**Sealed three-finger centric gripper, size 64**

**Who needs it and why**
- Machine builders put grippers into loading robots and work holders for machine tools and grinders. Coolant and grit wear out open grippers there.
- They want a catalogue part that bolts in, takes their own fingers and runs in hot cells.

**Performance**
- Pneumatic; 6 bar working pressure, 8 bar at most
- Each finger moves 6 mm, all three together, in 0.04 s
- Closing force 520 N in total at 6 bar, taken 20 mm past the front face
- Workpiece 2.6 kg, held by friction
- Fingers up to 80 mm long past the front face, also at 8 bar

**Environment**
- IP67, in coolant and grinding dust
- -10 to 130 °C
- Purge air up to 0.5 bar is available

**Size and mass, without fingers**
- Within a 115 mm circle with the jaws open
- No more than 60 mm high
- No more than 700 g

**Must fit**
- Robot: three screws on a 56 mm circle, M5 from the front or M6 from behind; two 4 mm dowels on the same circle
- Air: M5 fittings, or hose-free through the mounting face at 26.8 mm radius
- Each finger: four M4 screws with 6 mm centring sleeves on a 15.6 mm circle
- Customers' magnetic switches, 4 x 22 mm (MMS 22), changeable with the gripper on the robot
- Optional spring-loaded pressure piece on the front: three 6 mm pins on a 35.6 mm circle

**Volume and cost**
- 500 a year
- Unit cost 450 euros at most; tooling 15,000 euros at most

**Making it**
- We have CNC machining, grinding, spark erosion, sheet-metal work and assembly. Suppliers cover casting, forging, moulding, rubber, heat treatment and coating.

# The design

**What long fingers, coolant and heat ask for**

At 8 bar each finger grips with 520 / 3 x 8 / 6 = 231 N. I put the jaws' axes 34.75 mm above the mounting face and the front at 50.5 mm. An 80 mm finger then acts on a 96 mm lever and loads its jaw with 22 N m. That moment sizes the guides.

The workpiece is the easier case: 520 N x 0.1 friction holds 52 N, and 2.6 kg weighs 25.5 N.

NBR rings would harden at 130 °C and ordinary neodymium magnets would weaken, so I take FKM and samarium cobalt. With 500 a year and 15,000 euros for tooling, I cut every made piece from bar or sheet. A casting die would spend the budget on one piece.

**One piston behind three jaws**

Three small radial cylinders would be flat. Each needs 173 / 0.6 = 289 mm², a 19 mm bore before friction, but nothing keeps them in step, so the gripper wouldn't centre. One axial piston has to drive all three jaws.

Bell cranks could turn the motion. With arms of 10 and 8 mm, one blocked jaw at 8 bar takes 1,189 x 10 / 8 = 1,486 N, or 93 MPa on a pin 4 mm thick and 4 mm long. A wedge with slanted T-hooks carries the same case at about 77 MPa, pushes as well as pulls, and needs no pivot pins. I choose the wedge.

**Bore 46, wedge 35 degrees**

The robot's M6 threads reach in to 25 mm from the axis. A 46 mm bore leaves 2 mm of wall beside them, and 1.5 mm where it widens for the rear cover, so it can hardly grow. With a 14.94 mm rod the closing area is 1,487 mm²: 892 N at 6 bar. Opening has the full area and 997 N.

The hooks lean 35 degrees from the axis. A piston stroke of 9 mm moves the jaws 9 x tan 35° = 6.30 mm, and about 0.15 mm goes in play. Without friction the jaws would close with 892 / tan 35° = 1,274 N. After friction in hooks and guides I estimate 660 to 740 N with fresh grease, and about 530 N when tired grease lets the friction rise to 0.17.

- A 40 mm bore gives 73% of that, about 390 N with tired grease, and fails.
- A 40 degree wedge saves 1.5 mm of height, but with tired grease it closes with only about 450 N, 70 N short. Friction of 0.17 acts like 9.6 degrees more on the wedge, so 35 degrees give 450 x tan 49.6° / tan 44.6° = 536 N. I count on 530 N.
- A 50 degree wedge gives 748 N before friction. It could lose only 30%, and I expect over 40%.
- A 30 degree wedge needs 10.9 mm of piston travel. Only 4.6 mm of the hooks' height would then stay in the open jaws, and one blocked jaw would load it with about 130 MPa.

The piston has a recess that swallows the rod's collar, so the two share height. It stops on the rear cover one way and on the collar the other.

**Guides that stay short**

Each base jaw has three ribs on each flank, running in grooves of the housing. With the jaws open, 20 mm of rib stay engaged. Six ribs with 2.8 mm of contact then see about 22,100 / (16.8 x 20² / 6) = 20 MPa. One rib a flank would see about 59 MPa, too much for a greased slide on anodised aluminium.

Eight millimetres more guide in each arm would nearly halve the 20 MPa, but the open jaws would sweep 119 mm and break the 115 mm limit.

The jaws are case-hardened 16MnCr5. The housing is 7075-T6, hard-anodised, and the grooves are broached directly in it with 0.015 mm of play a flank. Separate steel rails would add pieces, fitting and mass, so cost decides this. A steel housing would weigh over 600 g by itself.

**Keeping grit off the slideways**

A toothed jaw can't be sealed simply: its wiper would need a moulded profile with corners, and a mould. So each base jaw carries a round end, 23 mm across, that leaves through an end cap with a turned lip seal. The end is hardened, ground 420 stainless steel. With the jaw open, its rear face stops 0.7 mm short of the seal's groove.

An M5 screw of class 12.9 holds the end. At 8 N m it pulls 8 / (0.18 x 0.005) = 8.9 kN, and the joint needs about 4.8 kN to stay shut under the longest finger.

The wedge goes in from the front, so the slots are open there. A 1.5 mm aluminium cover closes them over a narrow FKM gasket. The caps and the rear cover seal with O-rings and are screwed down metal to metal.

As the jaws open, the round ends draw 7.8 cm³ out of the chamber and the rod puts back 1.6 cm³. A closed chamber would suck at its seals. A third port, S, takes purge air or a vent hose.

**Making the pieces**

The housing is turned, milled, fine-bored and broached from bar. Rear cover and piston are turned 6061-T6, and the caps are milled from 6061-T6 flat bar. The wedge hook is turned and milled, then hardened and ground. The front cover is laser-cut, and a steel-rule die blanks the gasket. O-rings, screws, pins and magnets are stock; the lip seal is turned to order.

**Air and switches**

Port A feeds behind the piston and opens; B feeds the rod side and closes. Both are M5 and continue to the mounting face, where M3 plugs shut them when hoses are used. A channel through the piston's rear stop lets air from A under a seated piston.

Two C-slots take the switches. They run through the base and the ledge between the arms, so a switch slides in from the front side with the gripper mounted. There is no other cable.

**Assembly and service**

The greased jaws slide in from the arm ends and stand 10.2 mm out, where the mouths of their slots lie under the hooks' tips. One straight push on the wedge lands its hooks and draws the jaws in. The piston follows from behind with one M5 screw, then the rear cover, round ends, caps, gasket and front cover.

For a new lip seal, the fitter takes off the finger and four screws and pulls the cap over the round end. The cylinder stays shut.

**Check against the brief**

- Stroke: to be tested. At nominal sizes it is 6.15 mm after play, so the piston may lose no more than about 0.21 mm of travel to tolerances at its stops. The general tolerance allows 0.2 mm on the housing's 14.5 mm to the collar alone, so that length, the cover's stop and the piston need closer limits before release.
- Closing time of 0.04 s: to be tested, also with the check valve named below, which may slow the stroke. It asks for 9 / 0.04 = 225 mm/s at the piston.
- Closing force of 520 N: to be tested, with fresh and with tired grease. I estimate 660 to 740 N fresh and about 530 N tired, which leaves only 10 N to spare.
- Workpiece of 2.6 kg: to be tested. At rest it has a factor of two with short fingers, if the grip reaches 520 N; long fingers lose more of the force to friction in the guides.
- 80 mm fingers at 8 bar: not shown yet. With fresh grease the joint may need 6.8 kN, and the screw's 8.9 kN leaves out tightening scatter and settling; its lowest preload must be worked out. Guide wear is to be tested.
- IP67: to be tested, with purge air or a vent hose on S.
- Temperature: the seal and magnet materials suit it. Long running at 130 °C is to be tested, since 7075-T6 loses strength with time there.
- Circle: met, 103 mm of 115 mm with the jaws open.
- Height: met, 52.6 mm of 60 mm over the cover's screw heads.
- Mass: met, about 625 g of 700 g.
- Robot, finger, air and pressure-piece interfaces: met. The robot's screws and 4 mm dowels sit on 56 mm, the fingers' M4 threads and 6 mm seats on 15.6 mm, and the 6 mm pin bores on 35.6 mm; air enters by M5 or at 26.8 mm radius.
- Switches: they fit the slots and can be changed in place; switching is to be tested. Whether the customers' switches bear 130 °C is still to be asked of the buyer.
- Unit and tooling cost: not costed. Bar stock, grooves cut in the housing, round seals and stock O-rings serve them, but a costing at 500 a year must still be set against 450 and 15,000 euros.

Some weak spots stay open. The rod runs in the housing without a bush, and one jaw blocked while opening at 8 bar presses the collar with 1,330 / tan 35° / (15 x 5.6) = 23 MPa; a wear test must decide whether it gets a bush. With fresh grease the grip may reach 740 N, and long fingers then load the guides and the round ends' joints up to 1.4 times as much: about 28 MPa, and 6.8 kN of the screw's 8.9 kN. The front cover is thin, so its screws take only 0.2 N m, and it may stand up to 0.1 mm off its step between the corners. If it leaks there in the IP67 test, it must become thicker. Centring repeatability has no target here and should be measured.

**When the air fails or the grease tires**

The grip is lost when the air is cut, and the workpiece can fall. A double pilot-operated check valve at the gripper must trap the gripping air, with a vent for service; its cost, its holding time and a make that bears 130 °C and coolant are still open.

The force depends on grease: if friction rises to 0.17, I estimate that opening falls to about 590 N and closing to about 530 N. Those 10 N to spare are less than my estimate is good for, so a test with tired grease must confirm the wedge's 35 degrees.

The valve isn't in the model that follows. The valve, the test with tired grease, the closer limits for the stroke and the jaw screws' lowest preload all hold up its release.

design.py (build123d, millimetres) builds the pieces and their assembly, and ends with product, the parts list, where each made piece names the folder of its shop programs. Its other words: bodies: what moves as one, the first standing still; joins: how the copies of a body hold; joints: a tree, each at 0 in the pose drawn; flexible: thin and springy; stops: copies that meet at the end of a range; couples: gears, screws, belts and cables; order: each copy with the way it comes from, and how far; show: about six seconds of the product at work; part_of: the larger machine; yearly: how many are made in a year; spec: the ratings, loads, sizes and flows of such a product; aside: pushed off its place meanwhile; drives: what moves each axis; tools: tool points with their payload; tolerances: datums, sizes and fits that matter, by piece.

FILE: design.py
"""Sealed pneumatic three-finger centric gripper, size 64, high-temperature version.

One piston drives three jaws through a wedge hook. Each jaw runs in a multi-tooth slideway and
leaves the housing as a round end through a lip seal.
The gripper's own frame: z from the mounting face to the front cover, the first arm along +x.
"""
import math

from build123d import *


# Ratings
STROKE = 6  # each jaw
STROKE_SECONDS = 0.04
WORKING_BAR = 6
MOST_BAR = 8
PURGE_BAR = 0.5
GRIP_NEWTONS = 520  # closing at the working pressure, all three jaws; taken at 20 mm past the cover
FINGER_L = 80  # the longest finger, past the cover
PAYLOAD_KG = 2.6
MASS_GRAMS = 625

# Layout
ARMS = (0, 120, 240)
SIDES = (60, 180, 300)  # between the arms
PORT_SIDE = SIDES[2]
FRONT_Z = 50.5
JAW_Z = 34.75
LEDGE_Z = 29.5
SHOULDER_Z = 17

# Static seals: O-rings in grooves, with the covers screwed down metal to metal
CORD = 1.5
GLAND, GLAND_W = 1.15, 2  # depth and width of the groove: 23% squeeze
SMALL_GLAND = 0.75  # for a cord of 1: 25% squeeze

# Holes
PITCH = {2.5: 0.45, 3: 0.5, 4: 0.7, 5: 0.8, 6: 1.0}  # ISO 261, coarse
CLEARANCE = {2.5: 2.9, 3: 3.4, 5: 5.5, 6: 6.6}  # ISO 273, medium
DRILL_POINT = 140
UNDER_TAP = 2  # pitches of drilled hole under a thread
UNDER_REAMER = 0.6
MOUTH = 0.2  # chamfer of a tapped or reamed hole
LEAD_IN = 0.3
SPRING_PIN_D, SPRING_PIN_L, SPRING_PIN_WALL = 2, 10, 0.4  # ISO 8752; clocks the piston, the rear cover and the round ends
PIN_SLIP_D = 2.3  # for a spring pin's free end

# Housing, outside
BODY_D = 75
FLAT_R = 34.7  # three flats between the arms
FLAT_BLEND = 6
BASE_D = 67
NOTCH_W, NOTCH_R, NOTCH_CORNER = 11.8, 28, 1.6  # under each arm, in line with the rear cover's notch
ARM_W = 35
ARM_R = 33.1
WALL_R = 27.2  # back of the recess between two arms
WALL_CORNER = 8
LEDGE_FILLET = 0.5
LEDGE_CHAMFER = 0.3
FRONT_CHAMFER = 1.5
RIM_W = 2
SCALLOP_D = 10.2
SCALLOP_MOUTH = 0.4
MOUNT_R = 28
MOUNT_D = 5.1  # passes M5 from the front
MOUNT_THREAD = (6, 10)  # M6 from the rear: size and depth
MOUNT_MOUTH = 0.5
LOCATOR_D = 4  # H7, for the robot's ISO 8734 dowels
LOCATOR_DEPTH = 6
STAR_R = 17.8  # bores for the pins of the optional pressure star
STAR_D = 6
STAR_DEPTH = 12
STAR_MOUTH = 0.5
STAR_SET_Z = 42.9
STAR_SET_THREAD = 3
STAR_SET_SINK_D, STAR_SET_SINK_R = 5, 23.6  # the countersink runs out in the scallop

# Air ports: M5 for ISO 16030 fittings. A opens, B closes, S purges.
PORT_THREAD = (5, 4.5)
PORT_Z = 10
PORT_SPREAD = 14.5
PORT_A, PORT_B = PORT_SIDE - PORT_SPREAD, PORT_SIDE + PORT_SPREAD
SPOT_D = 10.8
SPOT_R = 32.9
PURGE_Y, PURGE_Z = -10, 26.2
PURGE_DEPTH = 24
DUCT_D = 2.5
DUCT_R = 26.8
DUCT_TOP = {PORT_A: 11.5, PORT_B: 23}
CRESCENT_H = 1.5  # a crescent opens each duct into the cylinder
CRESCENTS = {PORT_A: (9, 21.9, 7), PORT_B: (11, 21, 21.6)}  # diameter, radius of its centre, lower face
CHANNEL_W = 6  # leads air from A through the piston's stop
DUCT_RING, DUCT_POCKET_D = (3, 1), 5
PLUG = (3, 3)  # shuts a hose-free port: thread and length
LOCATOR_ANGLES = (SIDES[0] + PORT_SPREAD, SIDES[1] - PORT_SPREAD)

# Two C-slots for 4 x 22 mm magnetic switches (MMS 22). They run right through the base and the ledge, so a switch
# slides in from the recess with the gripper on the robot, is clamped through the slot's mouth, and leads its cable forward.
SENSOR_ANGLES = (PORT_A - 90, PORT_B - 270)  # each square to a port
SENSOR_R = 31
SENSOR_SLOT_D, SENSOR_MOUTH_W = 4.1, 3.1

# Rear cover
REAR_T = 4
REAR_CHAMFER = 0.3
REAR_FLAT_R = 31.2  # a flat and a notch under each arm
REAR_NOTCH_W = 14.6
PILOT_BORE_D, PILOT_BORE_Z = 47, 8.5  # in the housing; the piston ring passes crescent A untouched
PILOT_LEAD = 0.6  # length of the 30 degree lead-in for the cover's ring
PILOT_PLAY = 0.15  # before anodising
PILOT_Z = 7.6
REAR_RING, REAR_GROOVE_Z = (44, CORD), 4.8
STOP_D, STOP_Z = 44, 8.3  # the piston's rear stop
DISH_D, DISH_Z = 40, 3.1
REAR_SCREW = (3, 10)
REAR_SCREW_R = 28.5
REAR_SCREW_ANGLES = range(30, 360, 60)
REAR_THREAD_DEPTH = 7.2
REAR_PIN_ANGLE = ARMS[1] + 19.5
REAR_PIN_OUT = 2  # into a blind hole, so that the pin is captive
PIN_END_ROOM = 0.3
SUNK = 0.1  # a countersunk head below its face

# Cylinder, piston and rod
WEDGE_ANGLE = 35  # from the axis
SLOPE = math.tan(math.radians(WEDGE_ANGLE))
PISTON_STROKE = 9  # gives the jaws their stroke after 0.15 of play in hook and guide
BORE_D = 46
ROD_BORE_D = 15
RUNNING_PLAY = 0.06  # on the diameter, before anodising
ROD_D = ROD_BORE_D - RUNNING_PLAY
COLLAR_D, COLLAR_Z = 21, 18.5  # stops the piston and guides the rod, at the height where the hooks' forces cross the axis
HEAD_ROOM_Z = 23.1  # round the collar
ROD_RING = (15, CORD)
ROD_GROOVE_D, ROD_GROOVE_W, ROD_GROOVE_Z = 17.5, 2, 19.6
PISTON_D = BORE_D - 0.3  # only its ring touches the bore
PISTON_TOP_Z = 13.4
PISTON_RING = (42, 2)
PISTON_GROOVE_D, PISTON_GROOVE_W, PISTON_GROOVE_Z = 42.6, 2.65, 9.5
PISTON_RECESS_D = COLLAR_D + 1
PISTON_RECESS_Z = COLLAR_Z - PISTON_STROKE
HUB_D, HUB_Z = 28, 3.4
ROD_END_Z = 7.8
ROD_LEAD = 0.6
ROD_RELIEF_D, ROD_RELIEF_W = 13.8, 1.1
PISTON_SCREW = (5, 12)
ROD_THREAD_DEPTH = 9
SCREW_RING, RING_POCKET_D = (5, 1), 7.4  # seals the piston's screw
MAGNET_D, MAGNET_H, MAGNET_R = 8, 3, 16.2  # one for each C-slot, about 4 mT at the switch
MAGNET_POCKET_D, MAGNET_POCKET_DEPTH = MAGNET_D + 0.1, MAGNET_H + 0.1
ROD_PIN_R, ROD_PIN_OUT = 5.4, 1.4  # keeps the magnets in line with the C-slots

# Multi-tooth slideway, from the wedge to the end of the arm: 20 mm of every tooth stay in it with the jaws open.
# The roots of teeth and hooks are left sharp by the cutters
SLOT_W = 12.1
SLOT_R, SLOT_CORNER = 29, 3.1  # its opening to the front
FLOOR_R, FLOOR_Z = 22.5, 26.7  # room for the wedge; further out the jaw slides on the floor
CENTRE_D = ROD_BORE_D + 2 * LEAD_IN
TEETH, TOOTH_PITCH = 3, 5.8  # on each flank
TOOTH_H, TOOTH_LAND = 3, 1.2
FLANK_ANGLE = 30  # flat below, and sloping by this above
TOOTH_Z = 28
TOOTH_NOSE = 1  # length of the run-in at a tooth's inner end
GUIDE_PLAY = 0.015  # on each flank as finished: the broach is larger by what the anodising grows
TIP_PLAY = 0.2  # roots and tips stay clear
SOCKET_D, SOCKET_R = 25.2, 31.7  # centres the end cap on the jaw

# Base jaw and wedge hook
JAW_W = SLOT_W - 2 * TIP_PLAY
JAW_TOP_Z = 43
JAW_INNER_R, JAW_OUTER_R = 5.3, 32.1
HOOK_R = 22.5  # where the hook's outer face leaves the underside of the jaw
HOOK_W, HOOK_T = 8, 3  # flange of the T
WEB_W, NECK_W = 3.4, 4.6  # the web of the T, and the gap between the jaw's lips
LIP_T = 4  # the jaw's lips under the flange
HOOK_PLAY = 0.04  # on each working face
HOOK_ROOM = 0.25  # on the idle faces
HOOK_CHAMFER = 0.4
WEDGE_D = 43  # trims each hook's tip to half the width of its slot's mouth, as a lead-in
WEDGE_Z, WEDGE_TOP_Z = 27.5, 39  # the top stays 1 clear of the front cover with the jaws open
WEDGE_CORNER = 3.2

# Round jaw end
END_D = 23
END_FACE_R = 44.1
END_L = END_FACE_R - JAW_OUTER_R
END_CHAMFER = 0.3
SPIGOT_D, SPIGOT_L = 9, 2  # on the base jaw
SPIGOT_PLAY = 0.02
JAW_RING = (6, CORD)  # on the end of the spigot; it seals the screw's hole and leaves the head its whole seat
RELIEF_FROM, RELIEF_W = -4, 10  # a relief across the back leaves two pads far apart: 4.8 kN keep them shut under the longest finger
FINGER_CIRCLE = 15.6
FINGER_SEAT_D, FINGER_SEAT_DEPTH = 6, 2.5  # H7, for 6 mm centring sleeves
FINGER_THREAD = (4, 8.5)
JAW_SCREW = (5, 16)
JAW_BORE_D, JAW_BORE_DEPTH = 8.8, 5.4
JAW_SCREW_FREE = 4  # clear in the spigot, so that the screw can stretch
JAW_THREAD_DEPTH = 12  # from the end of the spigot
JAW_PIN_AT, JAW_PIN_OUT = (3.6, 5.7), 4

# End cap
CAP_T = 10.4
CAP_H = 2 * (FRONT_Z - JAW_Z)
CAP_CORNER = 2
CAP_CHAMFER = 1
CAP_SEAT_Z = FRONT_Z - CAP_H - 0.3
CAP_BORE_D = END_D + 0.5
CAP_PILOT_L, CAP_PILOT_PLAY = 1.2, 0.08  # the play is before anodising
CAP_PILOT_D = SOCKET_D - CAP_PILOT_PLAY
CAP_RING = (25, CORD)
CAP_GROOVE_D = 29
CAP_SCREW = (3, 12)
CAP_SCREW_GRID = (28, 22.5)
CAP_SINK_D, CAP_SINK_DEPTH = 6.1, 3.8
CAP_THREAD_DEPTH = 6.5
SEAL_D, SEAL_H = 28, 3
SEAL_GROOVE_W, SEAL_GROOVE_Z = 3.2, 6

# Front cover
COVER_T = 1.5
COVER_PLAY = 0.1
COVER_Z = FRONT_Z - COVER_T
FRONT_GASKET_T, FRONT_GASKET_GAP = 0.8, 0.6  # as cut and as clamped
RECESS_Z = COVER_Z - FRONT_GASKET_GAP
COVER_STOP_W = 1  # a step round the gasket that the cover lies on
GASKET_ROOM = 0.4
GASKET_HOLE_D = 3
GASKET_LAND, GASKET_LIP = 2.5, 0.6  # its band beside the slots, and what stands over their edge
GASKET_CORNER = 1
COVER_HOLE_D = 7.3
COVER_NOTCH_D = SCALLOP_D + 2 * SCALLOP_MOUTH
COVER_SCREW = (2.5, 6)
COVER_SCREW_AT = (28, 10.6)
COVER_INNER_SCREW_R = 10
COVER_THREAD_DEPTH = 4.6

# Screw heads: diameter, height, key
SOCKET_HEAD = {3: (5.5, 3, 2.5), 5: (8.5, 5, 4)}  # ISO 4762
COUNTERSUNK_HEAD = {3: (6.72, 1.86, 2), 5: (11.2, 3.1, 3)}  # ISO 10642
PAN_HEAD, PAN_CROWN = (5, 2.1, 2.4), 4  # ISO 14583, T8

ON_FLOOR = (Align.CENTER, Align.CENTER, Align.MIN)
TAN30 = math.tan(math.radians(30))


def turned(x, y, angle):
    a = math.radians(angle)
    return x * math.cos(a) - y * math.sin(a), x * math.sin(a) + y * math.cos(a)


def polar(r, angle):
    return turned(r, 0, angle)


def radial(angle, r, z=JAW_Z, y=0):
    """A plane that faces outward; its y runs along the gripper's axis."""
    return Plane((*turned(r, y, angle), z), x_dir=(*polar(1, angle + 90), 0), z_dir=(*polar(1, angle), 0))


def from_rear(x, y, z):
    return Location((x, y, z), (180, 0, 0))


def hook_plane(angle=0):
    """The hook's outer face with the jaws closed; its y runs up the slope."""
    normal = Vector(*polar(1, angle), SLOPE)
    return Plane((*polar(HOOK_R, angle), TOOTH_Z), x_dir=(*polar(1, angle + 90), 0), z_dir=normal)


COVER_SCREWS = [turned(COVER_SCREW_AT[0], side * COVER_SCREW_AT[1], a) for a in ARMS for side in (-1, 1)] + [polar(COVER_INNER_SCREW_R, a) for a in SIDES]
CAP_SCREWS = [(i * CAP_SCREW_GRID[0] / 2, j * CAP_SCREW_GRID[1] / 2) for i, j in ((1, 1), (-1, 1), (-1, -1), (1, -1))]
FINGER_HOLES = [polar(FINGER_CIRCLE / 2, a) for a in range(0, 360, 90)]
REAR_SCREWS = [polar(REAR_SCREW_R, a) for a in REAR_SCREW_ANGLES]
MOUNT_HOLES = [polar(MOUNT_R, a) for a in SIDES]
STAR_HOLES = [polar(STAR_R, a) for a in SIDES]
LOCATORS = [polar(MOUNT_R, a) for a in LOCATOR_ANGLES]
REAR_PIN = polar(MOUNT_R, REAR_PIN_ANGLE)
REAR_HOLES = ((CLEARANCE[MOUNT_THREAD[0]], MOUNT_HOLES), (LOCATOR_D + 0.2, LOCATORS))
DUCTS = [polar(DUCT_R, a) for a in (PORT_A, PORT_B)]
MAGNETS = [polar(MAGNET_R, a) for a in SENSOR_ANGLES]
ROD_PIN = polar(ROD_PIN_R, SIDES[1])


# Shapes that several pieces share

def revolved(*profile):
    """A solid of revolution about z, from (radius, z) points."""
    with BuildPart(mode=Mode.PRIVATE) as body:
        with BuildSketch(Plane.XZ):
            with BuildLine():
                Polyline(*profile, close=True)
            make_face()
        revolve(axis=Axis.Z)
    return body.part


def point_length(d):
    return d / 2 / math.tan(math.radians(DRILL_POINT / 2))


def tap_drill(d):
    return d - PITCH[d]


def tap_drill_depth(d, depth):
    return depth + UNDER_TAP * PITCH[d]


def drilled(d, depth, mouth=0, flat=False):
    """The room of a blind hole that runs down from z = 0."""
    lead = [(d / 2 + mouth, 0)] if mouth else []
    return revolved((0, 0), *lead, (d / 2, -mouth), (d / 2, -depth), (0, -depth - (0 if flat else point_length(d))))


def tapped(d, depth):
    """The room of a blind metric thread, with the core hole under it."""
    core, deep = tap_drill(d), tap_drill_depth(d, depth)
    return revolved((0, 0), (d / 2 + MOUTH, 0), (d / 2, -MOUTH), (d / 2, -depth), (core / 2, -depth), (core / 2, -deep), (0, -deep - point_length(core)))


def countersunk(d, length):
    """The room of an ISO 10642 screw's head and shank."""
    top, clear = COUNTERSUNK_HEAD[d][0] / 2 + SUNK, CLEARANCE[d] / 2
    return revolved((0, 0), (top, 0), (clear, clear - top), (clear, -length), (0, -length))


def cut(room, *places):
    with Locations(*places):
        add(room, mode=Mode.SUBTRACT)


def star_corners(width, wall_r, corner, reach):
    """Corners (x, y, radius) of three arms with a flat wall between each two."""
    half = width / 2
    root = 2 * wall_r - half / TAN30
    return [(*turned(x, y, a), r) for a in ARMS for x, y, r in ((root, -half, corner), (reach, -half, 0), (reach, half, 0), (root, half, corner))]


def rounded_outline(corners):
    with BuildSketch(mode=Mode.PRIVATE) as outline:
        with BuildLine():
            Polyline(*[c[:2] for c in corners], close=True)
        make_face()
        for radius in {c[2] for c in corners} - {0}:
            fillet([v for v in outline.vertices() if any(c[2] == radius and math.dist(c[:2], (v.X, v.Y)) < 0.01 for c in corners)], radius)
    return outline.sketch


def star(inset=0, reach=ARM_R):
    return rounded_outline(star_corners(ARM_W - 2 * inset, WALL_R - inset, WALL_CORNER + inset, reach))


def recess_corners(room=0):
    """Corners of the front gasket's recess, or of what lies that far inside it."""
    inset = RIM_W + COVER_STOP_W + room
    corners = star_corners(ARM_W - 2 * inset, WALL_R - inset, WALL_CORNER + inset, ARM_R - COVER_STOP_W - room)
    return [(x, y, r or SLOT_CORNER - room) for x, y, r in corners]


def gasket_corners():
    """A narrow band round the slots, with room to bulge. It widens at each screw, and its three heads lie in the corners of the recess."""
    band, wide, end = SLOT_W / 2 + GASKET_LAND, ARM_W / 2 - RIM_W - COVER_STOP_W - GASKET_ROOM, ARM_R - COVER_STOP_W - GASKET_ROOM
    root, neck, corner = 2 * STAR_R - COVER_HOLE_D - band / TAN30, 2 * COVER_SCREW_AT[0] - end, SLOT_CORNER - GASKET_ROOM
    side = [(root, band, GASKET_CORNER), (neck, band, GASKET_CORNER), (neck, wide, corner), (end, wide, corner)]
    return [(*turned(x, hand * y, a), r) for a in ARMS for hand in (-1, 1) for x, y, r in side[::-hand]]


def gasket_window():
    half, end, corner = SLOT_W / 2 - GASKET_LIP, SLOT_R - GASKET_LIP, SLOT_CORNER - GASKET_LIP
    return [(*turned(x, y, a), r) for a in ARMS for x, y, r in ((end, -half, corner), (end, half, corner), (half * TAN30, half, GASKET_CORNER))]


def sensor_slots():
    with BuildSketch(mode=Mode.PRIVATE) as slots:
        with Locations(*[Location((*polar(SENSOR_R, a), 0), a) for a in SENSOR_ANGLES]):
            Circle(SENSOR_SLOT_D / 2)
            Rectangle(BODY_D / 2 - SENSOR_R, SENSOR_MOUTH_W, align=(Align.MIN, Align.CENTER))
    return slots.sketch


def base_outline(notch_w=NOTCH_W):
    """The round base with a notch under each arm."""
    with BuildSketch(mode=Mode.PRIVATE) as outline:
        Circle(BASE_D / 2)
        with PolarLocations(NOTCH_R + notch_w / 2, len(ARMS)):
            RectangleRounded(notch_w, notch_w, NOTCH_CORNER, mode=Mode.SUBTRACT)
    return outline.sketch


def rear_outline():
    with BuildSketch(mode=Mode.PRIVATE) as outline:
        add(base_outline(REAR_NOTCH_W))
        add(sensor_slots(), mode=Mode.SUBTRACT)
        with PolarLocations(REAR_FLAT_R + BASE_D / 2, len(ARMS)):
            Rectangle(BASE_D, BASE_D, mode=Mode.SUBTRACT)
    return outline.sketch


def body_outline():
    """The round body with a blended flat between each two arms."""
    with BuildSketch(mode=Mode.PRIVATE) as outline:
        Circle(BODY_D / 2)
        with PolarLocations(FLAT_R + BODY_D / 2, len(SIDES), SIDES[0]):
            Rectangle(BODY_D, BODY_D, mode=Mode.SUBTRACT)
        fillet([v for edge in outline.edges().filter_by(GeomType.LINE) for v in edge.vertices()], FLAT_BLEND)
    return outline.sketch


def cap_outline():
    with BuildSketch(mode=Mode.PRIVATE) as outline:
        Rectangle(ARM_W, CAP_H)
        chamfer(outline.vertices(), CAP_CORNER)
    return outline.sketch


def teeth_profile(play=0, tip_play=0):
    """(y, z) points up one flank of a jaw, or, with play, of the slideway that it runs in."""
    root, tip, points = JAW_W / 2 + tip_play, JAW_W / 2 + TOOTH_H + tip_play, []
    angle = math.radians(FLANK_ANGLE)
    for k in range(TEETH):
        under = TOOTH_Z + k * TOOTH_PITCH
        crest = under + TOOTH_LAND + (TOOTH_H - tip_play) * math.tan(angle) + play / math.cos(angle)
        points += [(root, under - play), (tip, under - play), (tip, crest - TOOTH_H * math.tan(angle)), (root, crest)]
    return [*points[1:], (root, JAW_TOP_Z + tip_play)]


def toothed_section(flank):
    with BuildSketch(mode=Mode.PRIVATE) as section:
        with BuildLine():
            Polyline(*flank, *[(-y, z) for y, z in reversed(flank)], close=True)
        make_face()
    return section.sketch


# Made pieces

def make_housing():
    beyond = BODY_D / 2 + WALL_CORNER
    with BuildPart() as arms:
        with BuildSketch(Plane.XY.offset(LEDGE_Z)):
            add(star(reach=beyond))
        extrude(amount=FRONT_Z - LEDGE_Z)
        chamfer(arms.edges().group_by(Axis.Z)[-1], FRONT_CHAMFER)
        with Locations((0, 0, LEDGE_Z)):
            Cylinder(BODY_D, LEDGE_Z - SHOULDER_Z, align=(Align.CENTER, Align.CENTER, Align.MAX))
        fillet([edge for wire in arms.faces().filter_by(Plane.XY).sort_by(Axis.Z)[1].inner_wires() for edge in wire.edges()], LEDGE_FILLET)
    with BuildPart() as scallop:
        Cylinder(SCALLOP_D / 2, FRONT_Z, align=ON_FLOOR)
        fillet(scallop.edges().sort_by(Axis.Z)[0], LEDGE_FILLET)
        gasket_z = RECESS_Z - LEDGE_Z
        add(revolved((0, gasket_z - SCALLOP_MOUTH), (SCALLOP_D / 2, gasket_z - SCALLOP_MOUTH), (COVER_NOTCH_D / 2, gasket_z), (COVER_NOTCH_D / 2, FRONT_Z), (0, FRONT_Z)))

    with BuildPart() as housing:
        # Body, arms and base
        with BuildSketch(Plane.XY.offset(SHOULDER_Z)):
            add(body_outline())
        extrude(amount=FRONT_Z - SHOULDER_Z)
        add(arms.part, mode=Mode.INTERSECT)
        with BuildSketch(Plane.XY.offset(REAR_T)):
            add(base_outline())
        extrude(amount=SHOULDER_Z - REAR_T)
        cut(revolved((BASE_D / 2 - REAR_CHAMFER, REAR_T), (BASE_D / 2 + 1, REAR_T), (BASE_D / 2 + 1, REAR_T + REAR_CHAMFER + 1)), (0, 0, 0))
        with BuildSketch(*[Plane((0, 0, LEDGE_Z), x_dir=(*polar(1, a), 0), z_dir=(*polar(1, a - 90), 0)) for a in SIDES]):
            with Locations((FLAT_R, 0)):
                RegularPolygon(LEDGE_CHAMFER, 4)
        extrude(amount=ARM_W / 2, both=True, mode=Mode.SUBTRACT)
        with BuildSketch():
            add(sensor_slots())
        extrude(amount=LEDGE_Z, mode=Mode.SUBTRACT)
        with Locations(*[radial(a, ARM_R, CAP_SEAT_Z) for a in ARMS]):
            Box(BODY_D, FRONT_Z, CAP_T, align=(Align.CENTER, Align.MIN, Align.MIN), mode=Mode.SUBTRACT)
        cut(scallop.part, *[(x, y, LEDGE_Z) for x, y in MOUNT_HOLES])
        for z, outline in ((COVER_Z, star(RIM_W, beyond)), (RECESS_Z, rounded_outline(recess_corners()))):
            with BuildSketch(Plane.XY.offset(z)):
                add(outline)
            extrude(amount=FRONT_Z - z, mode=Mode.SUBTRACT)

        # Cylinder, collar and rod bore
        pilot, bore, rod = PILOT_BORE_D / 2, BORE_D / 2, ROD_BORE_D / 2
        cut(revolved((0, REAR_T), (pilot + PILOT_LEAD * TAN30, REAR_T), (pilot, REAR_T + PILOT_LEAD), (pilot, PILOT_BORE_Z),
                     (bore, PILOT_BORE_Z + (pilot - bore) / TAN30), (bore, HEAD_ROOM_Z), (COLLAR_D / 2, HEAD_ROOM_Z), (COLLAR_D / 2, COLLAR_Z),
                     (rod + LEAD_IN, COLLAR_Z), (rod, COLLAR_Z + LEAD_IN), (rod, ROD_GROOVE_Z), (ROD_GROOVE_D / 2, ROD_GROOVE_Z),
                     (ROD_GROOVE_D / 2, ROD_GROOVE_Z + ROD_GROOVE_W), (rod, ROD_GROOVE_Z + ROD_GROOVE_W), (rod, FLOOR_Z - LEAD_IN),
                     (CENTRE_D / 2, FLOOR_Z), (CENTRE_D / 2, FRONT_Z), (0, FRONT_Z)), (0, 0, 0))

        # Slideways, each with a bridge over its outer end that carries the seals of cover and cap
        for reach, z in ((FLOOR_R, FLOOR_Z), (SLOT_R, TOOTH_Z)):
            with BuildSketch(Plane.XY.offset(z)):
                with PolarLocations((reach - SLOT_CORNER) / 2, len(ARMS)):
                    RectangleRounded(reach + SLOT_CORNER, SLOT_W, SLOT_CORNER)
            extrude(amount=FRONT_Z - z, mode=Mode.SUBTRACT)
        with BuildSketch(*[radial(a, 0, 0) for a in ARMS]):
            add(toothed_section(teeth_profile(GUIDE_PLAY, TIP_PLAY)))
        extrude(amount=SOCKET_R, mode=Mode.SUBTRACT)
        cut(drilled(SOCKET_D, ARM_R - SOCKET_R, MOUTH, flat=True), *[radial(a, ARM_R) for a in ARMS])
        cut(tapped(CAP_SCREW[0], CAP_THREAD_DEPTH), *[radial(a, ARM_R, JAW_Z + v, u) for a in ARMS for u, v in CAP_SCREWS])

        # Holes in the front
        cut(tapped(COVER_SCREW[0], COVER_THREAD_DEPTH), *[(x, y, RECESS_Z) for x, y in COVER_SCREWS])
        cut(drilled(STAR_D, STAR_DEPTH, STAR_MOUTH), *[(x, y, RECESS_Z) for x, y in STAR_HOLES])
        with Locations(*[radial(a, STAR_R, STAR_SET_Z) for a in SIDES]):
            Cylinder(STAR_SET_THREAD / 2, MOUNT_R - STAR_R, align=ON_FLOOR, mode=Mode.SUBTRACT)
        cut(drilled(STAR_SET_THREAD, STAR_SET_THREAD, (STAR_SET_SINK_D - STAR_SET_THREAD) / 2), *[radial(a, STAR_SET_SINK_R, STAR_SET_Z) for a in SIDES])
        cut(drilled(MOUNT_D, LEDGE_Z, MOUNT_MOUTH), *[(x, y, LEDGE_Z) for x, y in MOUNT_HOLES])

        # Holes in the rear
        cut(drilled(*MOUNT_THREAD, MOUTH, flat=True), *[from_rear(x, y, REAR_T) for x, y in MOUNT_HOLES])
        cut(tapped(REAR_SCREW[0], REAR_THREAD_DEPTH), *[from_rear(x, y, REAR_T) for x, y in REAR_SCREWS])
        cut(drilled(LOCATOR_D, LOCATOR_DEPTH + UNDER_REAMER, MOUTH), *[from_rear(x, y, REAR_T) for x, y in LOCATORS])
        cut(drilled(SPRING_PIN_D, SPRING_PIN_L - REAR_PIN_OUT), from_rear(*REAR_PIN, REAR_T))

        # Air ways
        for angle, top in DUCT_TOP.items():
            cut(drilled(SPOT_D, BASE_D / 2 - SPOT_R, flat=True), radial(angle, BASE_D / 2, PORT_Z))
            cut(tapped(*PORT_THREAD), radial(angle, SPOT_R, PORT_Z))
            cut(drilled(DUCT_D, top - REAR_T), from_rear(*polar(DUCT_R, angle), REAR_T))
        for angle, (d, r, z) in CRESCENTS.items():
            cut(drilled(d, CRESCENT_H, flat=True), from_rear(*polar(r, angle), z))
        cut(tapped(*PORT_THREAD), radial(PORT_SIDE, FLAT_R, PURGE_Z, PURGE_Y))
        cut(drilled(DUCT_D, PURGE_DEPTH), radial(PORT_SIDE, FLAT_R, PURGE_Z, PURGE_Y))
    return housing.part


def make_rear_cover():
    pilot, groove, groove_top = (PILOT_BORE_D - PILOT_PLAY) / 2, PILOT_BORE_D / 2 - GLAND, REAR_GROOVE_Z + GLAND_W
    with BuildPart() as cover:
        add(revolved((0, 0), (BASE_D / 2 - REAR_CHAMFER, 0), (BASE_D / 2, REAR_CHAMFER), (BASE_D / 2, REAR_T), (pilot, REAR_T),
                     (pilot, REAR_GROOVE_Z), (groove, REAR_GROOVE_Z), (groove, groove_top), (pilot, groove_top),
                     (pilot, PILOT_Z - LEAD_IN), (pilot - LEAD_IN, PILOT_Z), (STOP_D / 2, PILOT_Z), (STOP_D / 2, STOP_Z),
                     (DISH_D / 2, STOP_Z), (DISH_D / 2, DISH_Z), (0, DISH_Z)))
        with BuildSketch():
            Circle(BASE_D)
            add(rear_outline(), mode=Mode.SUBTRACT)
        extrude(amount=REAR_T, mode=Mode.SUBTRACT)
        with BuildSketch(Plane.XY.offset(PILOT_Z)):
            SlotCenterPoint(polar(DUCT_R / 2, PORT_A), polar(DUCT_R, PORT_A), CHANNEL_W)
        extrude(amount=STOP_Z, mode=Mode.SUBTRACT)
        cut(countersunk(REAR_SCREW[0], REAR_T), *[from_rear(x, y, 0) for x, y in REAR_SCREWS])
        for d, places in (*REAR_HOLES, (PLUG[0], DUCTS)):
            cut(drilled(d, REAR_T, MOUTH, flat=True), *[from_rear(x, y, 0) for x, y in places])
        cut(drilled(DUCT_POCKET_D, SMALL_GLAND, flat=True), *[(x, y, REAR_T) for x, y in DUCTS])
        cut(drilled(PIN_SLIP_D, REAR_PIN_OUT + PIN_END_ROOM, flat=True), (*REAR_PIN, REAR_T))
    return cover.part


def make_piston():
    r, top, seat, groove_top = PISTON_D / 2, PISTON_TOP_Z, ROD_BORE_D / 2, PISTON_GROOVE_Z + PISTON_GROOVE_W
    with BuildPart() as piston:
        add(revolved((0, HUB_Z), (HUB_D / 2, HUB_Z), (HUB_D / 2, STOP_Z), (r - LEAD_IN, STOP_Z), (r, STOP_Z + LEAD_IN),
                     (r, PISTON_GROOVE_Z), (PISTON_GROOVE_D / 2, PISTON_GROOVE_Z), (PISTON_GROOVE_D / 2, groove_top), (r, groove_top),
                     (r, top - LEAD_IN), (r - LEAD_IN, top), (PISTON_RECESS_D / 2, top), (PISTON_RECESS_D / 2, PISTON_RECESS_Z),
                     (seat + LEAD_IN, PISTON_RECESS_Z), (seat, PISTON_RECESS_Z - LEAD_IN), (seat, ROD_END_Z), (0, ROD_END_Z)))
        cut(drilled(RING_POCKET_D, SMALL_GLAND, flat=True), (0, 0, ROD_END_Z))
        cut(countersunk(PISTON_SCREW[0], ROD_END_Z - HUB_Z), from_rear(0, 0, HUB_Z))
        cut(drilled(PIN_SLIP_D, ROD_PIN_OUT + PIN_END_ROOM, flat=True), (*ROD_PIN, ROD_END_Z))
        cut(drilled(MAGNET_POCKET_D, MAGNET_POCKET_DEPTH, flat=True), *[(x, y, top) for x, y in MAGNETS])
    return piston.part


def wedge_corners():
    return [(*turned(x, y, a), r) for a in ARMS for x, y, r in ((WEDGE_D, -HOOK_W / 2, 0), (WEDGE_D, HOOK_W / 2, 0), (HOOK_W / 2 * TAN30, HOOK_W / 2, WEDGE_CORNER))]


def make_wedge_hook():
    rod, relief_z = ROD_D / 2, WEDGE_Z - ROD_RELIEF_W
    with BuildPart() as wedge:
        with BuildSketch(Plane.XY.offset(WEDGE_Z)):
            add(rounded_outline(wedge_corners()))
            Circle(WEDGE_D / 2, mode=Mode.INTERSECT)
        extrude(amount=WEDGE_TOP_Z - WEDGE_Z)
        for angle in ARMS:
            with Locations(hook_plane(angle)):
                Box(2 * HOOK_W, 2 * WEDGE_D, WEDGE_D, align=ON_FLOOR, mode=Mode.SUBTRACT)
                with Locations(*[(side * (WEB_W + HOOK_W) / 2, 0, -HOOK_T) for side in (-1, 1)]):
                    Box(HOOK_W, 2 * WEDGE_D, HOOK_PLAY + LIP_T + HOOK_ROOM, align=(Align.CENTER, Align.CENTER, Align.MAX), mode=Mode.SUBTRACT)
        # Lead-ins under the tip and the sides of each flange
        flange_r = HOOK_R - HOOK_T / math.cos(math.radians(WEDGE_ANGLE)) + (TOOTH_Z - WEDGE_Z) * SLOPE
        chamfer([edge for edge in wedge.edges().group_by(Axis.Z)[0] if math.hypot(edge.center().X, edge.center().Y) > flange_r + HOOK_CHAMFER], HOOK_CHAMFER)
        add(revolved((0, ROD_END_Z), (rod - ROD_LEAD * TAN30, ROD_END_Z), (rod, ROD_END_Z + ROD_LEAD), (rod, relief_z),
                     (ROD_RELIEF_D / 2, relief_z), (ROD_RELIEF_D / 2, WEDGE_Z), (0, WEDGE_Z)))
        cut(tapped(PISTON_SCREW[0], ROD_THREAD_DEPTH), from_rear(0, 0, ROD_END_Z))
        cut(drilled(SPRING_PIN_D, SPRING_PIN_L - ROD_PIN_OUT), from_rear(*ROD_PIN, ROD_END_Z))
    return wedge.part


def make_base_jaw():
    spigot, down = (SPIGOT_D - SPIGOT_PLAY) / 2, (Align.CENTER, Align.CENTER, Align.MAX)
    with BuildPart() as jaw:
        # Teeth, with a run-in on both flanks at the inner end
        for r, play in ((JAW_INNER_R, -LEAD_IN), (JAW_INNER_R + TOOTH_NOSE, 0)):
            with BuildSketch(radial(0, r, 0)):
                add(toothed_section(teeth_profile(play)))
        loft(ruled=True)
        with BuildSketch(radial(0, JAW_INNER_R + TOOTH_NOSE, 0)):
            add(toothed_section(teeth_profile()))
        extrude(amount=JAW_OUTER_R - JAW_INNER_R - TOOTH_NOSE)
        # Slanted T-slot for the hook, and room for the wedge's arm between two cheeks that carry the teeth on inward
        with Locations(hook_plane().offset(HOOK_PLAY)):
            Box(HOOK_W + 2 * HOOK_ROOM, 2 * WEDGE_D, HOOK_T + 2 * HOOK_PLAY, align=down, mode=Mode.SUBTRACT)
            Box(NECK_W, 2 * WEDGE_D, WEDGE_D, align=down, mode=Mode.SUBTRACT)
        with Locations(hook_plane().offset(-HOOK_T - HOOK_PLAY - LIP_T)):
            Box(HOOK_W + 2 * HOOK_ROOM, 2 * WEDGE_D, WEDGE_D, align=down, mode=Mode.SUBTRACT)
        # Spigot, thread and pin hole for the round end
        with Locations(radial(0, JAW_OUTER_R)):
            add(revolved((0, 0), (spigot, 0), (spigot, SPIGOT_L - LEAD_IN), (spigot - LEAD_IN, SPIGOT_L), (0, SPIGOT_L)))
        cut(tapped(JAW_SCREW[0], JAW_THREAD_DEPTH), radial(0, JAW_OUTER_R + SPIGOT_L))
        cut(drilled(CLEARANCE[JAW_SCREW[0]], JAW_SCREW_FREE), radial(0, JAW_OUTER_R + SPIGOT_L))
        cut(drilled(SPRING_PIN_D, SPRING_PIN_L - JAW_PIN_OUT), radial(0, JAW_OUTER_R, JAW_Z + JAW_PIN_AT[1], JAW_PIN_AT[0]))
    return jaw.part


def make_round_jaw_end():
    r, clear, sink = END_D / 2, CLEARANCE[JAW_SCREW[0]] / 2, JAW_BORE_D / 2
    head_z = END_L - JAW_BORE_DEPTH
    with BuildPart() as end:
        add(revolved((clear, 0), (r - LEAD_IN, 0), (r, LEAD_IN), (r, END_L - END_CHAMFER), (r - END_CHAMFER, END_L),
                     (sink + MOUTH, END_L), (sink, END_L - MOUTH), (sink, head_z), (clear, head_z)))
        cut(drilled(SPIGOT_D, SPIGOT_L + GLAND, 2 * LEAD_IN, flat=True), from_rear(0, 0, 0))
        with Locations((0, RELIEF_FROM)):
            Box(END_D, RELIEF_W, LEAD_IN, align=(Align.CENTER, Align.MIN, Align.MIN), mode=Mode.SUBTRACT)
        cut(drilled(FINGER_SEAT_D, FINGER_SEAT_DEPTH, flat=True), *[(x, y, END_L) for x, y in FINGER_HOLES])
        cut(tapped(FINGER_THREAD[0], FINGER_THREAD[1] - FINGER_SEAT_DEPTH), *[(x, y, END_L - FINGER_SEAT_DEPTH) for x, y in FINGER_HOLES])
        cut(drilled(SPRING_PIN_D, JAW_PIN_OUT + PIN_END_ROOM), from_rear(*JAW_PIN_AT, 0))
    return end.part


def make_end_cap():
    bore, pilot, seal_top = CAP_BORE_D / 2, CAP_PILOT_D / 2, SEAL_GROOVE_Z + SEAL_GROOVE_W
    with BuildPart() as cap:
        with BuildSketch():
            add(cap_outline())
        extrude(amount=CAP_T)
        chamfer(cap.edges().group_by(Axis.Z)[-1], CAP_CHAMFER)
        # Pilot, with the O-ring's groove round it
        cut(drilled(CAP_GROOVE_D, GLAND, flat=True), from_rear(0, 0, 0))
        add(revolved((0, -CAP_PILOT_L), (pilot - LEAD_IN, -CAP_PILOT_L), (pilot, LEAD_IN - CAP_PILOT_L), (pilot, GLAND), (0, GLAND)))
        cut(revolved((0, -CAP_PILOT_L), (bore, -CAP_PILOT_L), (bore, SEAL_GROOVE_Z), (SEAL_D / 2, SEAL_GROOVE_Z), (SEAL_D / 2, seal_top),
                     (bore, seal_top), (bore, CAP_T - MOUTH), (bore + MOUTH, CAP_T), (0, CAP_T)), (0, 0, 0))
        with Locations(*[(x, y, CAP_T) for x, y in CAP_SCREWS]):
            CounterBoreHole(CLEARANCE[CAP_SCREW[0]] / 2, CAP_SINK_D / 2, CAP_SINK_DEPTH)
    return cap.part


def make_front_cover():
    with BuildPart() as cover:
        with BuildSketch():
            add(star(RIM_W + COVER_PLAY, ARM_R - COVER_PLAY))
            for d, places in ((COVER_NOTCH_D, MOUNT_HOLES), (COVER_HOLE_D, STAR_HOLES), (CLEARANCE[COVER_SCREW[0]], COVER_SCREWS)):
                with Locations(*places):
                    Circle(d / 2, mode=Mode.SUBTRACT)
        extrude(amount=COVER_T)
    return cover.part


def make_front_gasket():
    with BuildPart() as gasket:
        with BuildSketch():
            add(rounded_outline(gasket_corners()))
            add(rounded_outline(gasket_window()), mode=Mode.SUBTRACT)
            with Locations(*COVER_SCREWS):
                Circle(GASKET_HOLE_D / 2, mode=Mode.SUBTRACT)
        extrude(amount=FRONT_GASKET_T)
    return gasket.part


# Bought pieces

def shank(d, length):
    tip = 0.12 * d
    return [(0, -length), (d / 2 - tip, -length), (d / 2, tip - length)]


def hex_socket(key, top, depth):
    with BuildPart(mode=Mode.PRIVATE) as socket:
        with BuildSketch(Plane.XY.offset(top)):
            RegularPolygon(key / 2, 6, major_radius=False)
        extrude(amount=-depth)
    return socket.part


def make_socket_screw(d, length):
    head, high, key = SOCKET_HEAD[d]
    with BuildPart() as screw:
        add(revolved(*shank(d, length), (d / 2, 0), (head / 2, 0), (head / 2, 0.9 * high), (head / 2 - 0.08 * d, high), (0, high)))
        add(hex_socket(key, high, 0.55 * high), mode=Mode.SUBTRACT)
    return screw.part


def make_countersunk_screw(d, length):
    head, high, key = COUNTERSUNK_HEAD[d]
    with BuildPart() as screw:
        add(revolved(*shank(d, length), (d / 2, -high), (head / 2, 0), (0, 0)))
        add(hex_socket(key, 0, 0.7 * high), mode=Mode.SUBTRACT)
    return screw.part


def make_port_plug():
    d, length = PLUG
    with BuildPart() as plug:
        add(revolved(*shank(d, length), (d / 2, 0), (0, 0)))
        add(hex_socket(d / 2, 0, 0.4 * length), mode=Mode.SUBTRACT)
    return plug.part


def make_cover_screw():
    (d, length), (head, high, key) = COVER_SCREW, PAN_HEAD
    rim = (head / 2, high - PAN_CROWN + math.sqrt(PAN_CROWN ** 2 - (head / 2) ** 2))
    with BuildPart() as screw:
        with BuildSketch(Plane.XZ) as section:
            with BuildLine():
                Polyline((0, high), *shank(d, length), (d / 2, 0), (head / 2, 0), rim)
                RadiusArc(rim, (0, high), -PAN_CROWN)
            make_face()
            fillet(section.vertices().sort_by_distance((*rim, 0))[0], high / 4)
        revolve(axis=Axis.Z)
        with BuildSketch(Plane.XY.offset(high)):
            Circle(key / 2)
            with PolarLocations(0.55 * key, 6):
                Circle(0.19 * key, mode=Mode.SUBTRACT)
        extrude(amount=-high / 2, mode=Mode.SUBTRACT)
    return screw.part


def make_o_ring(bore, cord):
    with BuildPart() as ring:
        Torus((bore + cord) / 2, cord / 2)
    return ring.part


def make_lip_seal():
    """Drawn free: the heel lies on z = 0, and the lips face the dirt."""
    r, w = END_D / 2, (SEAL_D - END_D) / 2
    section = ((0.08, 0), (1, 0), (1, 0.5), (1.06, 0.85), (0.85, 1), (0.6, 0.5), (0.4, 0.5), (0.15, 1), (-0.1, 0.85), (0.04, 0.45), (-0.04, 0.2))
    with BuildPart() as seal:
        add(revolved(*[(r + u * w, v * SEAL_H) for u, v in section]))
    return seal.part


def make_magnet():
    with BuildPart() as magnet:
        Cylinder(MAGNET_D / 2, MAGNET_H, align=ON_FLOOR)
        chamfer(magnet.edges().filter_by(GeomType.CIRCLE), 0.15)
    return magnet.part


def make_spring_pin():
    with BuildPart() as pin:
        Cylinder(SPRING_PIN_D / 2, SPRING_PIN_L, align=ON_FLOOR)
        chamfer(pin.edges().filter_by(GeomType.CIRCLE), SPRING_PIN_WALL / 2)
        Cylinder(SPRING_PIN_D / 2 - SPRING_PIN_WALL, SPRING_PIN_L, align=ON_FLOOR, mode=Mode.SUBTRACT)
        Box(0.6 * SPRING_PIN_WALL, SPRING_PIN_D, SPRING_PIN_L, align=(Align.CENTER, Align.MIN, Align.MIN), mode=Mode.SUBTRACT)
    return pin.part


AXIS_HEIGHT = -turned(ARM_R + CAP_T - CAP_CHAMFER, ARM_W / 2, ARMS[1])[0]
POSE = Plane((0, FRONT_Z, AXIS_HEIGHT), x_dir=(0, 0, 1), z_dir=(0, -1, 0)).location


def at(x, y, z):
    return POSE * Pos(x, y, z)


def on_arm(angle, r, u=0, v=0):
    return POSE * radial(angle, r, JAW_Z + v, u).location

if __name__ == "__main__":
    base_jaw, jaw_end, end_cap, lip_seal = make_base_jaw(), make_round_jaw_end(), make_end_cap(), make_lip_seal()
    jaw_screw, cap_screw, cover_screw = make_socket_screw(*JAW_SCREW), make_socket_screw(*CAP_SCREW), make_cover_screw()
    rear_screw, plug, magnet, spring_pin = make_countersunk_screw(*REAR_SCREW), make_port_plug(), make_magnet(), make_spring_pin()
    duct_ring, jaw_ring, cap_ring = make_o_ring(*DUCT_RING), make_o_ring(*JAW_RING), make_o_ring(*CAP_RING)
    assembly = Compound(children=[
        POSE * make_housing(),  # Housing-1
        POSE * make_rear_cover(),  # Rear cover-1
        at(0, 0, REAR_GROOVE_Z + GLAND_W / 2) * make_o_ring(*REAR_RING),  # Rear cover seal-1
        *[at(x, y, REAR_T - SMALL_GLAND / 2) * duct_ring for x, y in DUCTS],  # Duct seal
        *[POSE * from_rear(x, y, SUNK) * rear_screw for x, y in REAR_SCREWS],  # Rear cover screw
        *[POSE * from_rear(x, y, SUNK) * plug for x, y in DUCTS],  # Port plug, thread sealant
        at(0, 0, ROD_GROOVE_Z + ROD_GROOVE_W / 2) * make_o_ring(*ROD_RING),  # Rod seal-1
        POSE * make_piston(),  # Piston-1
        at(0, 0, PISTON_GROOVE_Z + PISTON_GROOVE_W / 2) * make_o_ring(*PISTON_RING),  # Piston seal-1
        *[at(x, y, PISTON_TOP_Z - MAGNET_POCKET_DEPTH) * magnet for x, y in MAGNETS],  # Magnet
        POSE * from_rear(0, 0, HUB_Z + SUNK) * make_countersunk_screw(*PISTON_SCREW),  # Piston screw, thread lock-1
        at(0, 0, ROD_END_Z - SMALL_GLAND / 2) * make_o_ring(*SCREW_RING),  # Screw seal-1
        POSE * make_wedge_hook(),  # Wedge hook-1
        *[POSE * Rot(0, 0, a) * base_jaw for a in ARMS],  # Base jaw
        *[on_arm(a, JAW_OUTER_R) * jaw_end for a in ARMS],  # Round jaw end
        *[on_arm(a, END_FACE_R - JAW_BORE_DEPTH) * jaw_screw for a in ARMS],  # Jaw screw, thread lock
        *[on_arm(a, JAW_OUTER_R + SPIGOT_L + GLAND / 2) * jaw_ring for a in ARMS],  # Spigot seal
        *[on_arm(a, JAW_OUTER_R + JAW_PIN_OUT - SPRING_PIN_L, *JAW_PIN_AT) * spring_pin for a in ARMS],  # Spring pin
        at(*ROD_PIN, ROD_END_Z - ROD_PIN_OUT) * spring_pin,  # Spring pin-4
        at(*REAR_PIN, REAR_T - REAR_PIN_OUT) * spring_pin,  # Spring pin-5
        *[on_arm(a, ARM_R) * end_cap for a in ARMS],  # End cap
        *[on_arm(a, ARM_R + GLAND / 2) * cap_ring for a in ARMS],  # Cap seal
        *[on_arm(a, ARM_R + SEAL_GROOVE_Z) * lip_seal for a in ARMS],  # Lip seal
        *[on_arm(a, ARM_R + CAP_T - CAP_SINK_DEPTH, u, v) * cap_screw for a in ARMS for u, v in CAP_SCREWS],  # Cap screw
        at(0, 0, (RECESS_Z + COVER_Z - FRONT_GASKET_T) / 2) * make_front_gasket(),  # Front gasket-1
        at(0, 0, COVER_Z) * make_front_cover(),  # Front cover-1
        *[at(x, y, FRONT_Z) * cover_screw for x, y in COVER_SCREWS],  # Cover screw
    ])


def point(x, y, z):
    return list(at(x, y, z).position)


def way(angle):
    x, y = polar(1, angle)
    return [-y, 0, x]


def copies(name, count, first=1):
    return [f"{name}-{k}" for k in range(first, first + count)]


FORWARD, BACKWARD = [0, -1, 0], [0, 1, 0]
JAWS = list(enumerate(ARMS, 1))
CLOSING_AREA = math.pi / 4 * (BORE_D ** 2 - ROD_D ** 2)
CLOSING_NEWTONS = round(CLOSING_AREA * WORKING_BAR / 10)
JAW_NEWTONS = round(GRIP_NEWTONS / len(ARMS) * MOST_BAR / WORKING_BAR)
OLIVE = "#b3ae8c anodised aluminium"
DRAWN_OUT = 17  # the jaws this far out let the wedge pass between them

product = {
    "name": "Sealed pneumatic three-finger centric gripper, size 64",
    "yearly": 500,
    "pieces": {
        "Housing": {"folder": "housing", "material": "aluminium 7075-T6", "finish": OLIVE},
        "Rear cover": {"folder": "rear_cover", "material": "aluminium 6061-T6", "finish": OLIVE},
        "End cap": {"folder": "end_cap", "material": "aluminium 6061-T6", "finish": OLIVE},
        "Piston": {"folder": "piston", "material": "aluminium 6061-T6", "finish": "anodised aluminium"},
        "Wedge hook": {"folder": "wedge_hook", "material": "case-hardening steel 16MnCr5", "finish": "ground steel"},
        "Base jaw": {"folder": "base_jaw", "material": "case-hardening steel 16MnCr5", "finish": "ground steel"},
        "Round jaw end": {"folder": "round_jaw_end", "material": "stainless steel 420", "finish": "polished stainless steel", "inside": "blackened steel"},
        "Front cover": {"folder": "front_cover", "material": "aluminium 5052-H32", "finish": "#2e2f35 anodised aluminium"},
        "Front gasket": {"folder": "front_gasket", "material": "rubber FKM", "finish": "black rubber"},
        # No stock size: a seal maker turns it to order.
        "Lip seal": {"bought": "pneumatic rod lip seal with wiper 23 x 28 x 3, FKM 80 Shore A", "material": "rubber FKM", "finish": "black rubber", "grams": 0.9},
        "Piston seal": {"bought": "ORING 42x2", "material": "rubber FKM"},
        "Rod seal": {"bought": "ORING 15x1.5", "material": "rubber FKM"},
        "Screw seal": {"bought": "ORING 5x1", "material": "rubber FKM"},
        "Rear cover seal": {"bought": "ORING 44x1.5", "material": "rubber FKM"},
        "Duct seal": {"bought": "ORING 3x1", "material": "rubber FKM"},
        "Cap seal": {"bought": "ORING 25x1.5", "material": "rubber FKM"},
        "Spigot seal": {"bought": "ORING 6x1.5", "material": "rubber FKM"},
        "Magnet": {"bought": "MAGNET 8x3", "material": "samarium cobalt"},
        # All screws go in with a medium thread lock that bears 150 C; guides, hooks and seals are greased for that heat.
        "Piston screw, thread lock": {"bought": "ISO10642 M5x12"},
        "Rear cover screw": {"bought": "ISO10642 M3x10", "material": "stainless steel A2", "finish": "stainless steel"},
        "Port plug, thread sealant": {"bought": "ISO4026 M3x3", "material": "stainless steel A2", "finish": "stainless steel"},
        # Tightened to 8 N m: 9 kN, and 335 MPa under its head.
        "Jaw screw, thread lock": {"bought": "ISO4762 M5x16", "material": "alloy steel, class 12.9", "finish": "blackened steel"},
        "Cap screw": {"bought": "ISO4762 M3x12", "material": "stainless steel A2", "finish": "stainless steel"},
        # Tightened to 0.2 N m, from the middle outward: they clamp through the greased gasket.
        "Cover screw": {"bought": "hexalobular pan head screw ISO 14583 M2.5x6, T8, A2", "material": "stainless steel A2", "finish": "stainless steel", "grams": 0.45,
                        "threads": [{"male": True, "d": COVER_SCREW[0], "pitch": PITCH[COVER_SCREW[0]], "from": [0, 0, 0], "to": [0, 0, -COVER_SCREW[1]]}]},
        "Spring pin": {"bought": "slotted spring pin ISO 8752 2 x 10, heavy duty, 2.82 kN", "material": "spring steel", "finish": "oiled spring steel", "grams": 0.146, "flexible": True},
    },
    "bodies": {
        "housing": ["Housing-1"],
        "piston": ["Piston-1", "Piston seal-1", "Piston screw, thread lock-1", "Screw seal-1", "Spring pin-4", "Wedge hook-1", *copies("Magnet", len(MAGNETS))],
        **{f"jaw {k}": [f"{name}-{k}" for name in ("Base jaw", "Round jaw end", "Jaw screw, thread lock", "Spigot seal", "Spring pin")] for k, _ in JAWS},
    },
    "joins": [
        *[[f"Spring pin-{k}", f"{name}-{k}", "press"] for k, _ in JAWS for name in ("Base jaw", "Round jaw end")],
        ["Spring pin-4", "Wedge hook-1", "press"],
        ["Spring pin-5", "Housing-1", "press"],
        *[[magnet, "Piston-1", "glue"] for magnet in copies("Magnet", len(MAGNETS))],  # heat-cured epoxy
    ],
    "joints": [
        {"name": "piston", "type": "slide", "on": "housing", "moves": "piston", "at": point(0, 0, COLLAR_Z), "axis": FORWARD, "range": [0, PISTON_STROKE]},
        *[{"name": f"jaw {k}", "type": "slide", "on": "housing", "moves": f"jaw {k}", "at": point(*polar(HOOK_R, a), JAW_Z), "axis": way(a), "range": [0, PISTON_STROKE * SLOPE]} for k, a in JAWS],
    ],
    "stops": [
        {"joint": "piston", "at": 0, "between": ["Piston-1", "Rear cover-1"]},
        {"joint": "piston", "at": PISTON_STROKE, "between": ["Piston-1", "Housing-1"]},
    ],
    "couples": [{"follows": f"jaw {k}", "drive": "piston", "ratio": SLOPE, "between": [f"Base jaw-{k}", "Wedge hook-1"]} for k, _ in JAWS],
    # Supply: filtered air from a 5/2 valve outside, 6 bar and 8 at most, on ports A and B; purge air to 0.5 bar on port S. Nothing is electric.
    "drives": [{"joint": "piston", "by": ["Housing-1", "Piston-1"], "rated": CLOSING_NEWTONS, "peak": round(CLOSING_AREA * MOST_BAR / 10), "speed": round(PISTON_STROKE / STROKE_SECONDS)}],
    "tools": [{"on": "Round jaw end-1", "at": point(END_FACE_R, 0, JAW_Z), "payload_kg": PAYLOAD_KG}],
    "order": [
        {"put": ["Housing-1"]},
        {"put": ["Rod seal-1"], "from": BACKWARD, "travel": 25},
        {"put": ["Spring pin-5"], "from": BACKWARD, "travel": 15},
        *[step for k, a in JAWS for step in (
            {"group": f"base jaw {k}", "steps": [{"put": [f"Base jaw-{k}"]}, {"put": [f"Spring pin-{k}"], "from": way(a), "travel": 15}]},
            {"put": [f"@base jaw {k}"], "from": way(a), "travel": 40})],
        {"group": "wedge", "steps": [{"put": ["Wedge hook-1"]}, {"put": ["Spring pin-4"], "from": BACKWARD, "travel": 15}]},
        {"put": ["@wedge"], "from": FORWARD, "travel": 50,
         "aside": {f"{name}-{k}": [DRAWN_OUT * v for v in way(a)] for k, a in JAWS for name in ("Base jaw", "Spring pin")}},
        {"group": "piston", "steps": [
            {"put": ["Piston-1"]},
            {"put": [*copies("Magnet", len(MAGNETS)), "Screw seal-1"], "from": FORWARD, "travel": 10},
            {"put": ["Piston seal-1"], "from": FORWARD, "travel": 10}]},
        {"put": ["@piston"], "from": BACKWARD, "travel": 20},
        {"put": ["Piston screw, thread lock-1"], "from": BACKWARD, "travel": 20},
        {"group": "rear cover", "steps": [{"put": ["Rear cover-1"]}, {"put": ["Rear cover seal-1", *copies("Duct seal", 2)], "from": FORWARD, "travel": 10}]},
        {"put": ["@rear cover"], "from": BACKWARD, "travel": 15},
        {"put": [*copies("Rear cover screw", 6), *copies("Port plug, thread sealant", 2)], "from": BACKWARD, "travel": 15},
        *[step for k, a in JAWS for step in (
            {"group": f"round end {k}", "steps": [{"put": [f"Round jaw end-{k}"]}, {"put": [f"Spigot seal-{k}"], "from": way(a + 180), "travel": 10}]},
            {"put": [f"@round end {k}"], "from": way(a), "travel": 20},
            {"put": [f"Jaw screw, thread lock-{k}"], "from": way(a), "travel": 25},
            {"group": f"cap {k}", "steps": [
                {"put": [f"End cap-{k}"]},
                {"put": [f"Lip seal-{k}"], "from": way(a), "travel": 10},
                {"put": [f"Cap seal-{k}"], "from": way(a + 180), "travel": 10}]},
            {"put": [f"@cap {k}"], "from": way(a), "travel": 20},
            {"put": copies("Cap screw", 4, 4 * k - 3), "from": way(a), "travel": 20})],
        {"put": ["Front gasket-1"], "from": FORWARD, "travel": 10},
        {"put": ["Front cover-1"], "from": FORWARD, "travel": 10},
        {"put": copies("Cover screw", 9), "from": FORWARD, "travel": 12},
    ],
    "show": [{"move": {"piston": end}, "seconds": seconds} for seconds in (1.5, 1, 0.5) for end in (PISTON_STROKE, 0)],
    "tolerances": {
        "Housing": {"general": "ISO 2768-mK", "features": [
            {"at": [BORE_D / 2, 0, PISTON_TOP_Z], "size": "H8", "ra": 0.4},
            {"at": [ROD_BORE_D / 2, 0, HEAD_ROOM_Z], "size": "H7", "ra": 0.4},
            *[{"at": [x, y, REAR_T + LOCATOR_DEPTH / 2], "size": "H7"} for x, y in LOCATORS]]},
        "Round jaw end": {"general": "ISO 2768-mK", "features": [
            {"at": [END_D / 2, 0, END_L / 2], "size": "h7", "ra": 0.2},
            *[{"at": [x, y, END_L - FINGER_SEAT_DEPTH / 2], "size": "H7"} for x, y in FINGER_HOLES]]},
    },
    "part_of": "robot",
    "spec": {
        "grams": MASS_GRAMS,
        "ip": 67,  # with purge air or a vent hose on port S
        "use": "wet",
        "celsius": [-10, 130],
        "mates": [["Housing-1", f"PCD {2 * MOUNT_R}"], ["Housing-1", f"M{PORT_THREAD[0]}"]],
        "work": [{"drive": "piston", "by": "fluid", "out": "jaw 1", "travel": STROKE, "newtons": round(GRIP_NEWTONS / len(ARMS)), "rated": CLOSING_NEWTONS}],
        "loads": [
            {"in": "Rear cover-1", "bar": MOST_BAR},
            {"in": "Front cover-1", "bar": PURGE_BAR},
            *[{"joint": f"jaw {k}", "newtons": JAW_NEWTONS} for k, _ in JAWS],
            *[{"on": f"Round jaw end-{k}", "newtons": JAW_NEWTONS, "way": way(a), "at": point(*polar(END_FACE_R, a), FRONT_Z + FINGER_L)} for k, a in JAWS],
        ],
        # Ports A, B and S each fill and vent one closed chamber; "out" is a point in that chamber
        "flows": [
            {"of": "air", "bar": MOST_BAR, "in": point(*polar(SPOT_R - 1, PORT_A), PORT_Z), "out": point(*polar((HUB_D + DISH_D) / 4, PORT_A), PILOT_Z)},
            {"of": "air", "bar": MOST_BAR, "in": point(*polar(SPOT_R - 1, PORT_B), PORT_Z), "out": point(*polar(BORE_D / 3, PORT_B), COLLAR_Z)},
            {"of": "air", "bar": PURGE_BAR, "in": point(*turned(FLAT_R - 1, PURGE_Y, PORT_SIDE), PURGE_Z), "out": point(0, 0, JAW_TOP_Z)},
        ],
    },
}
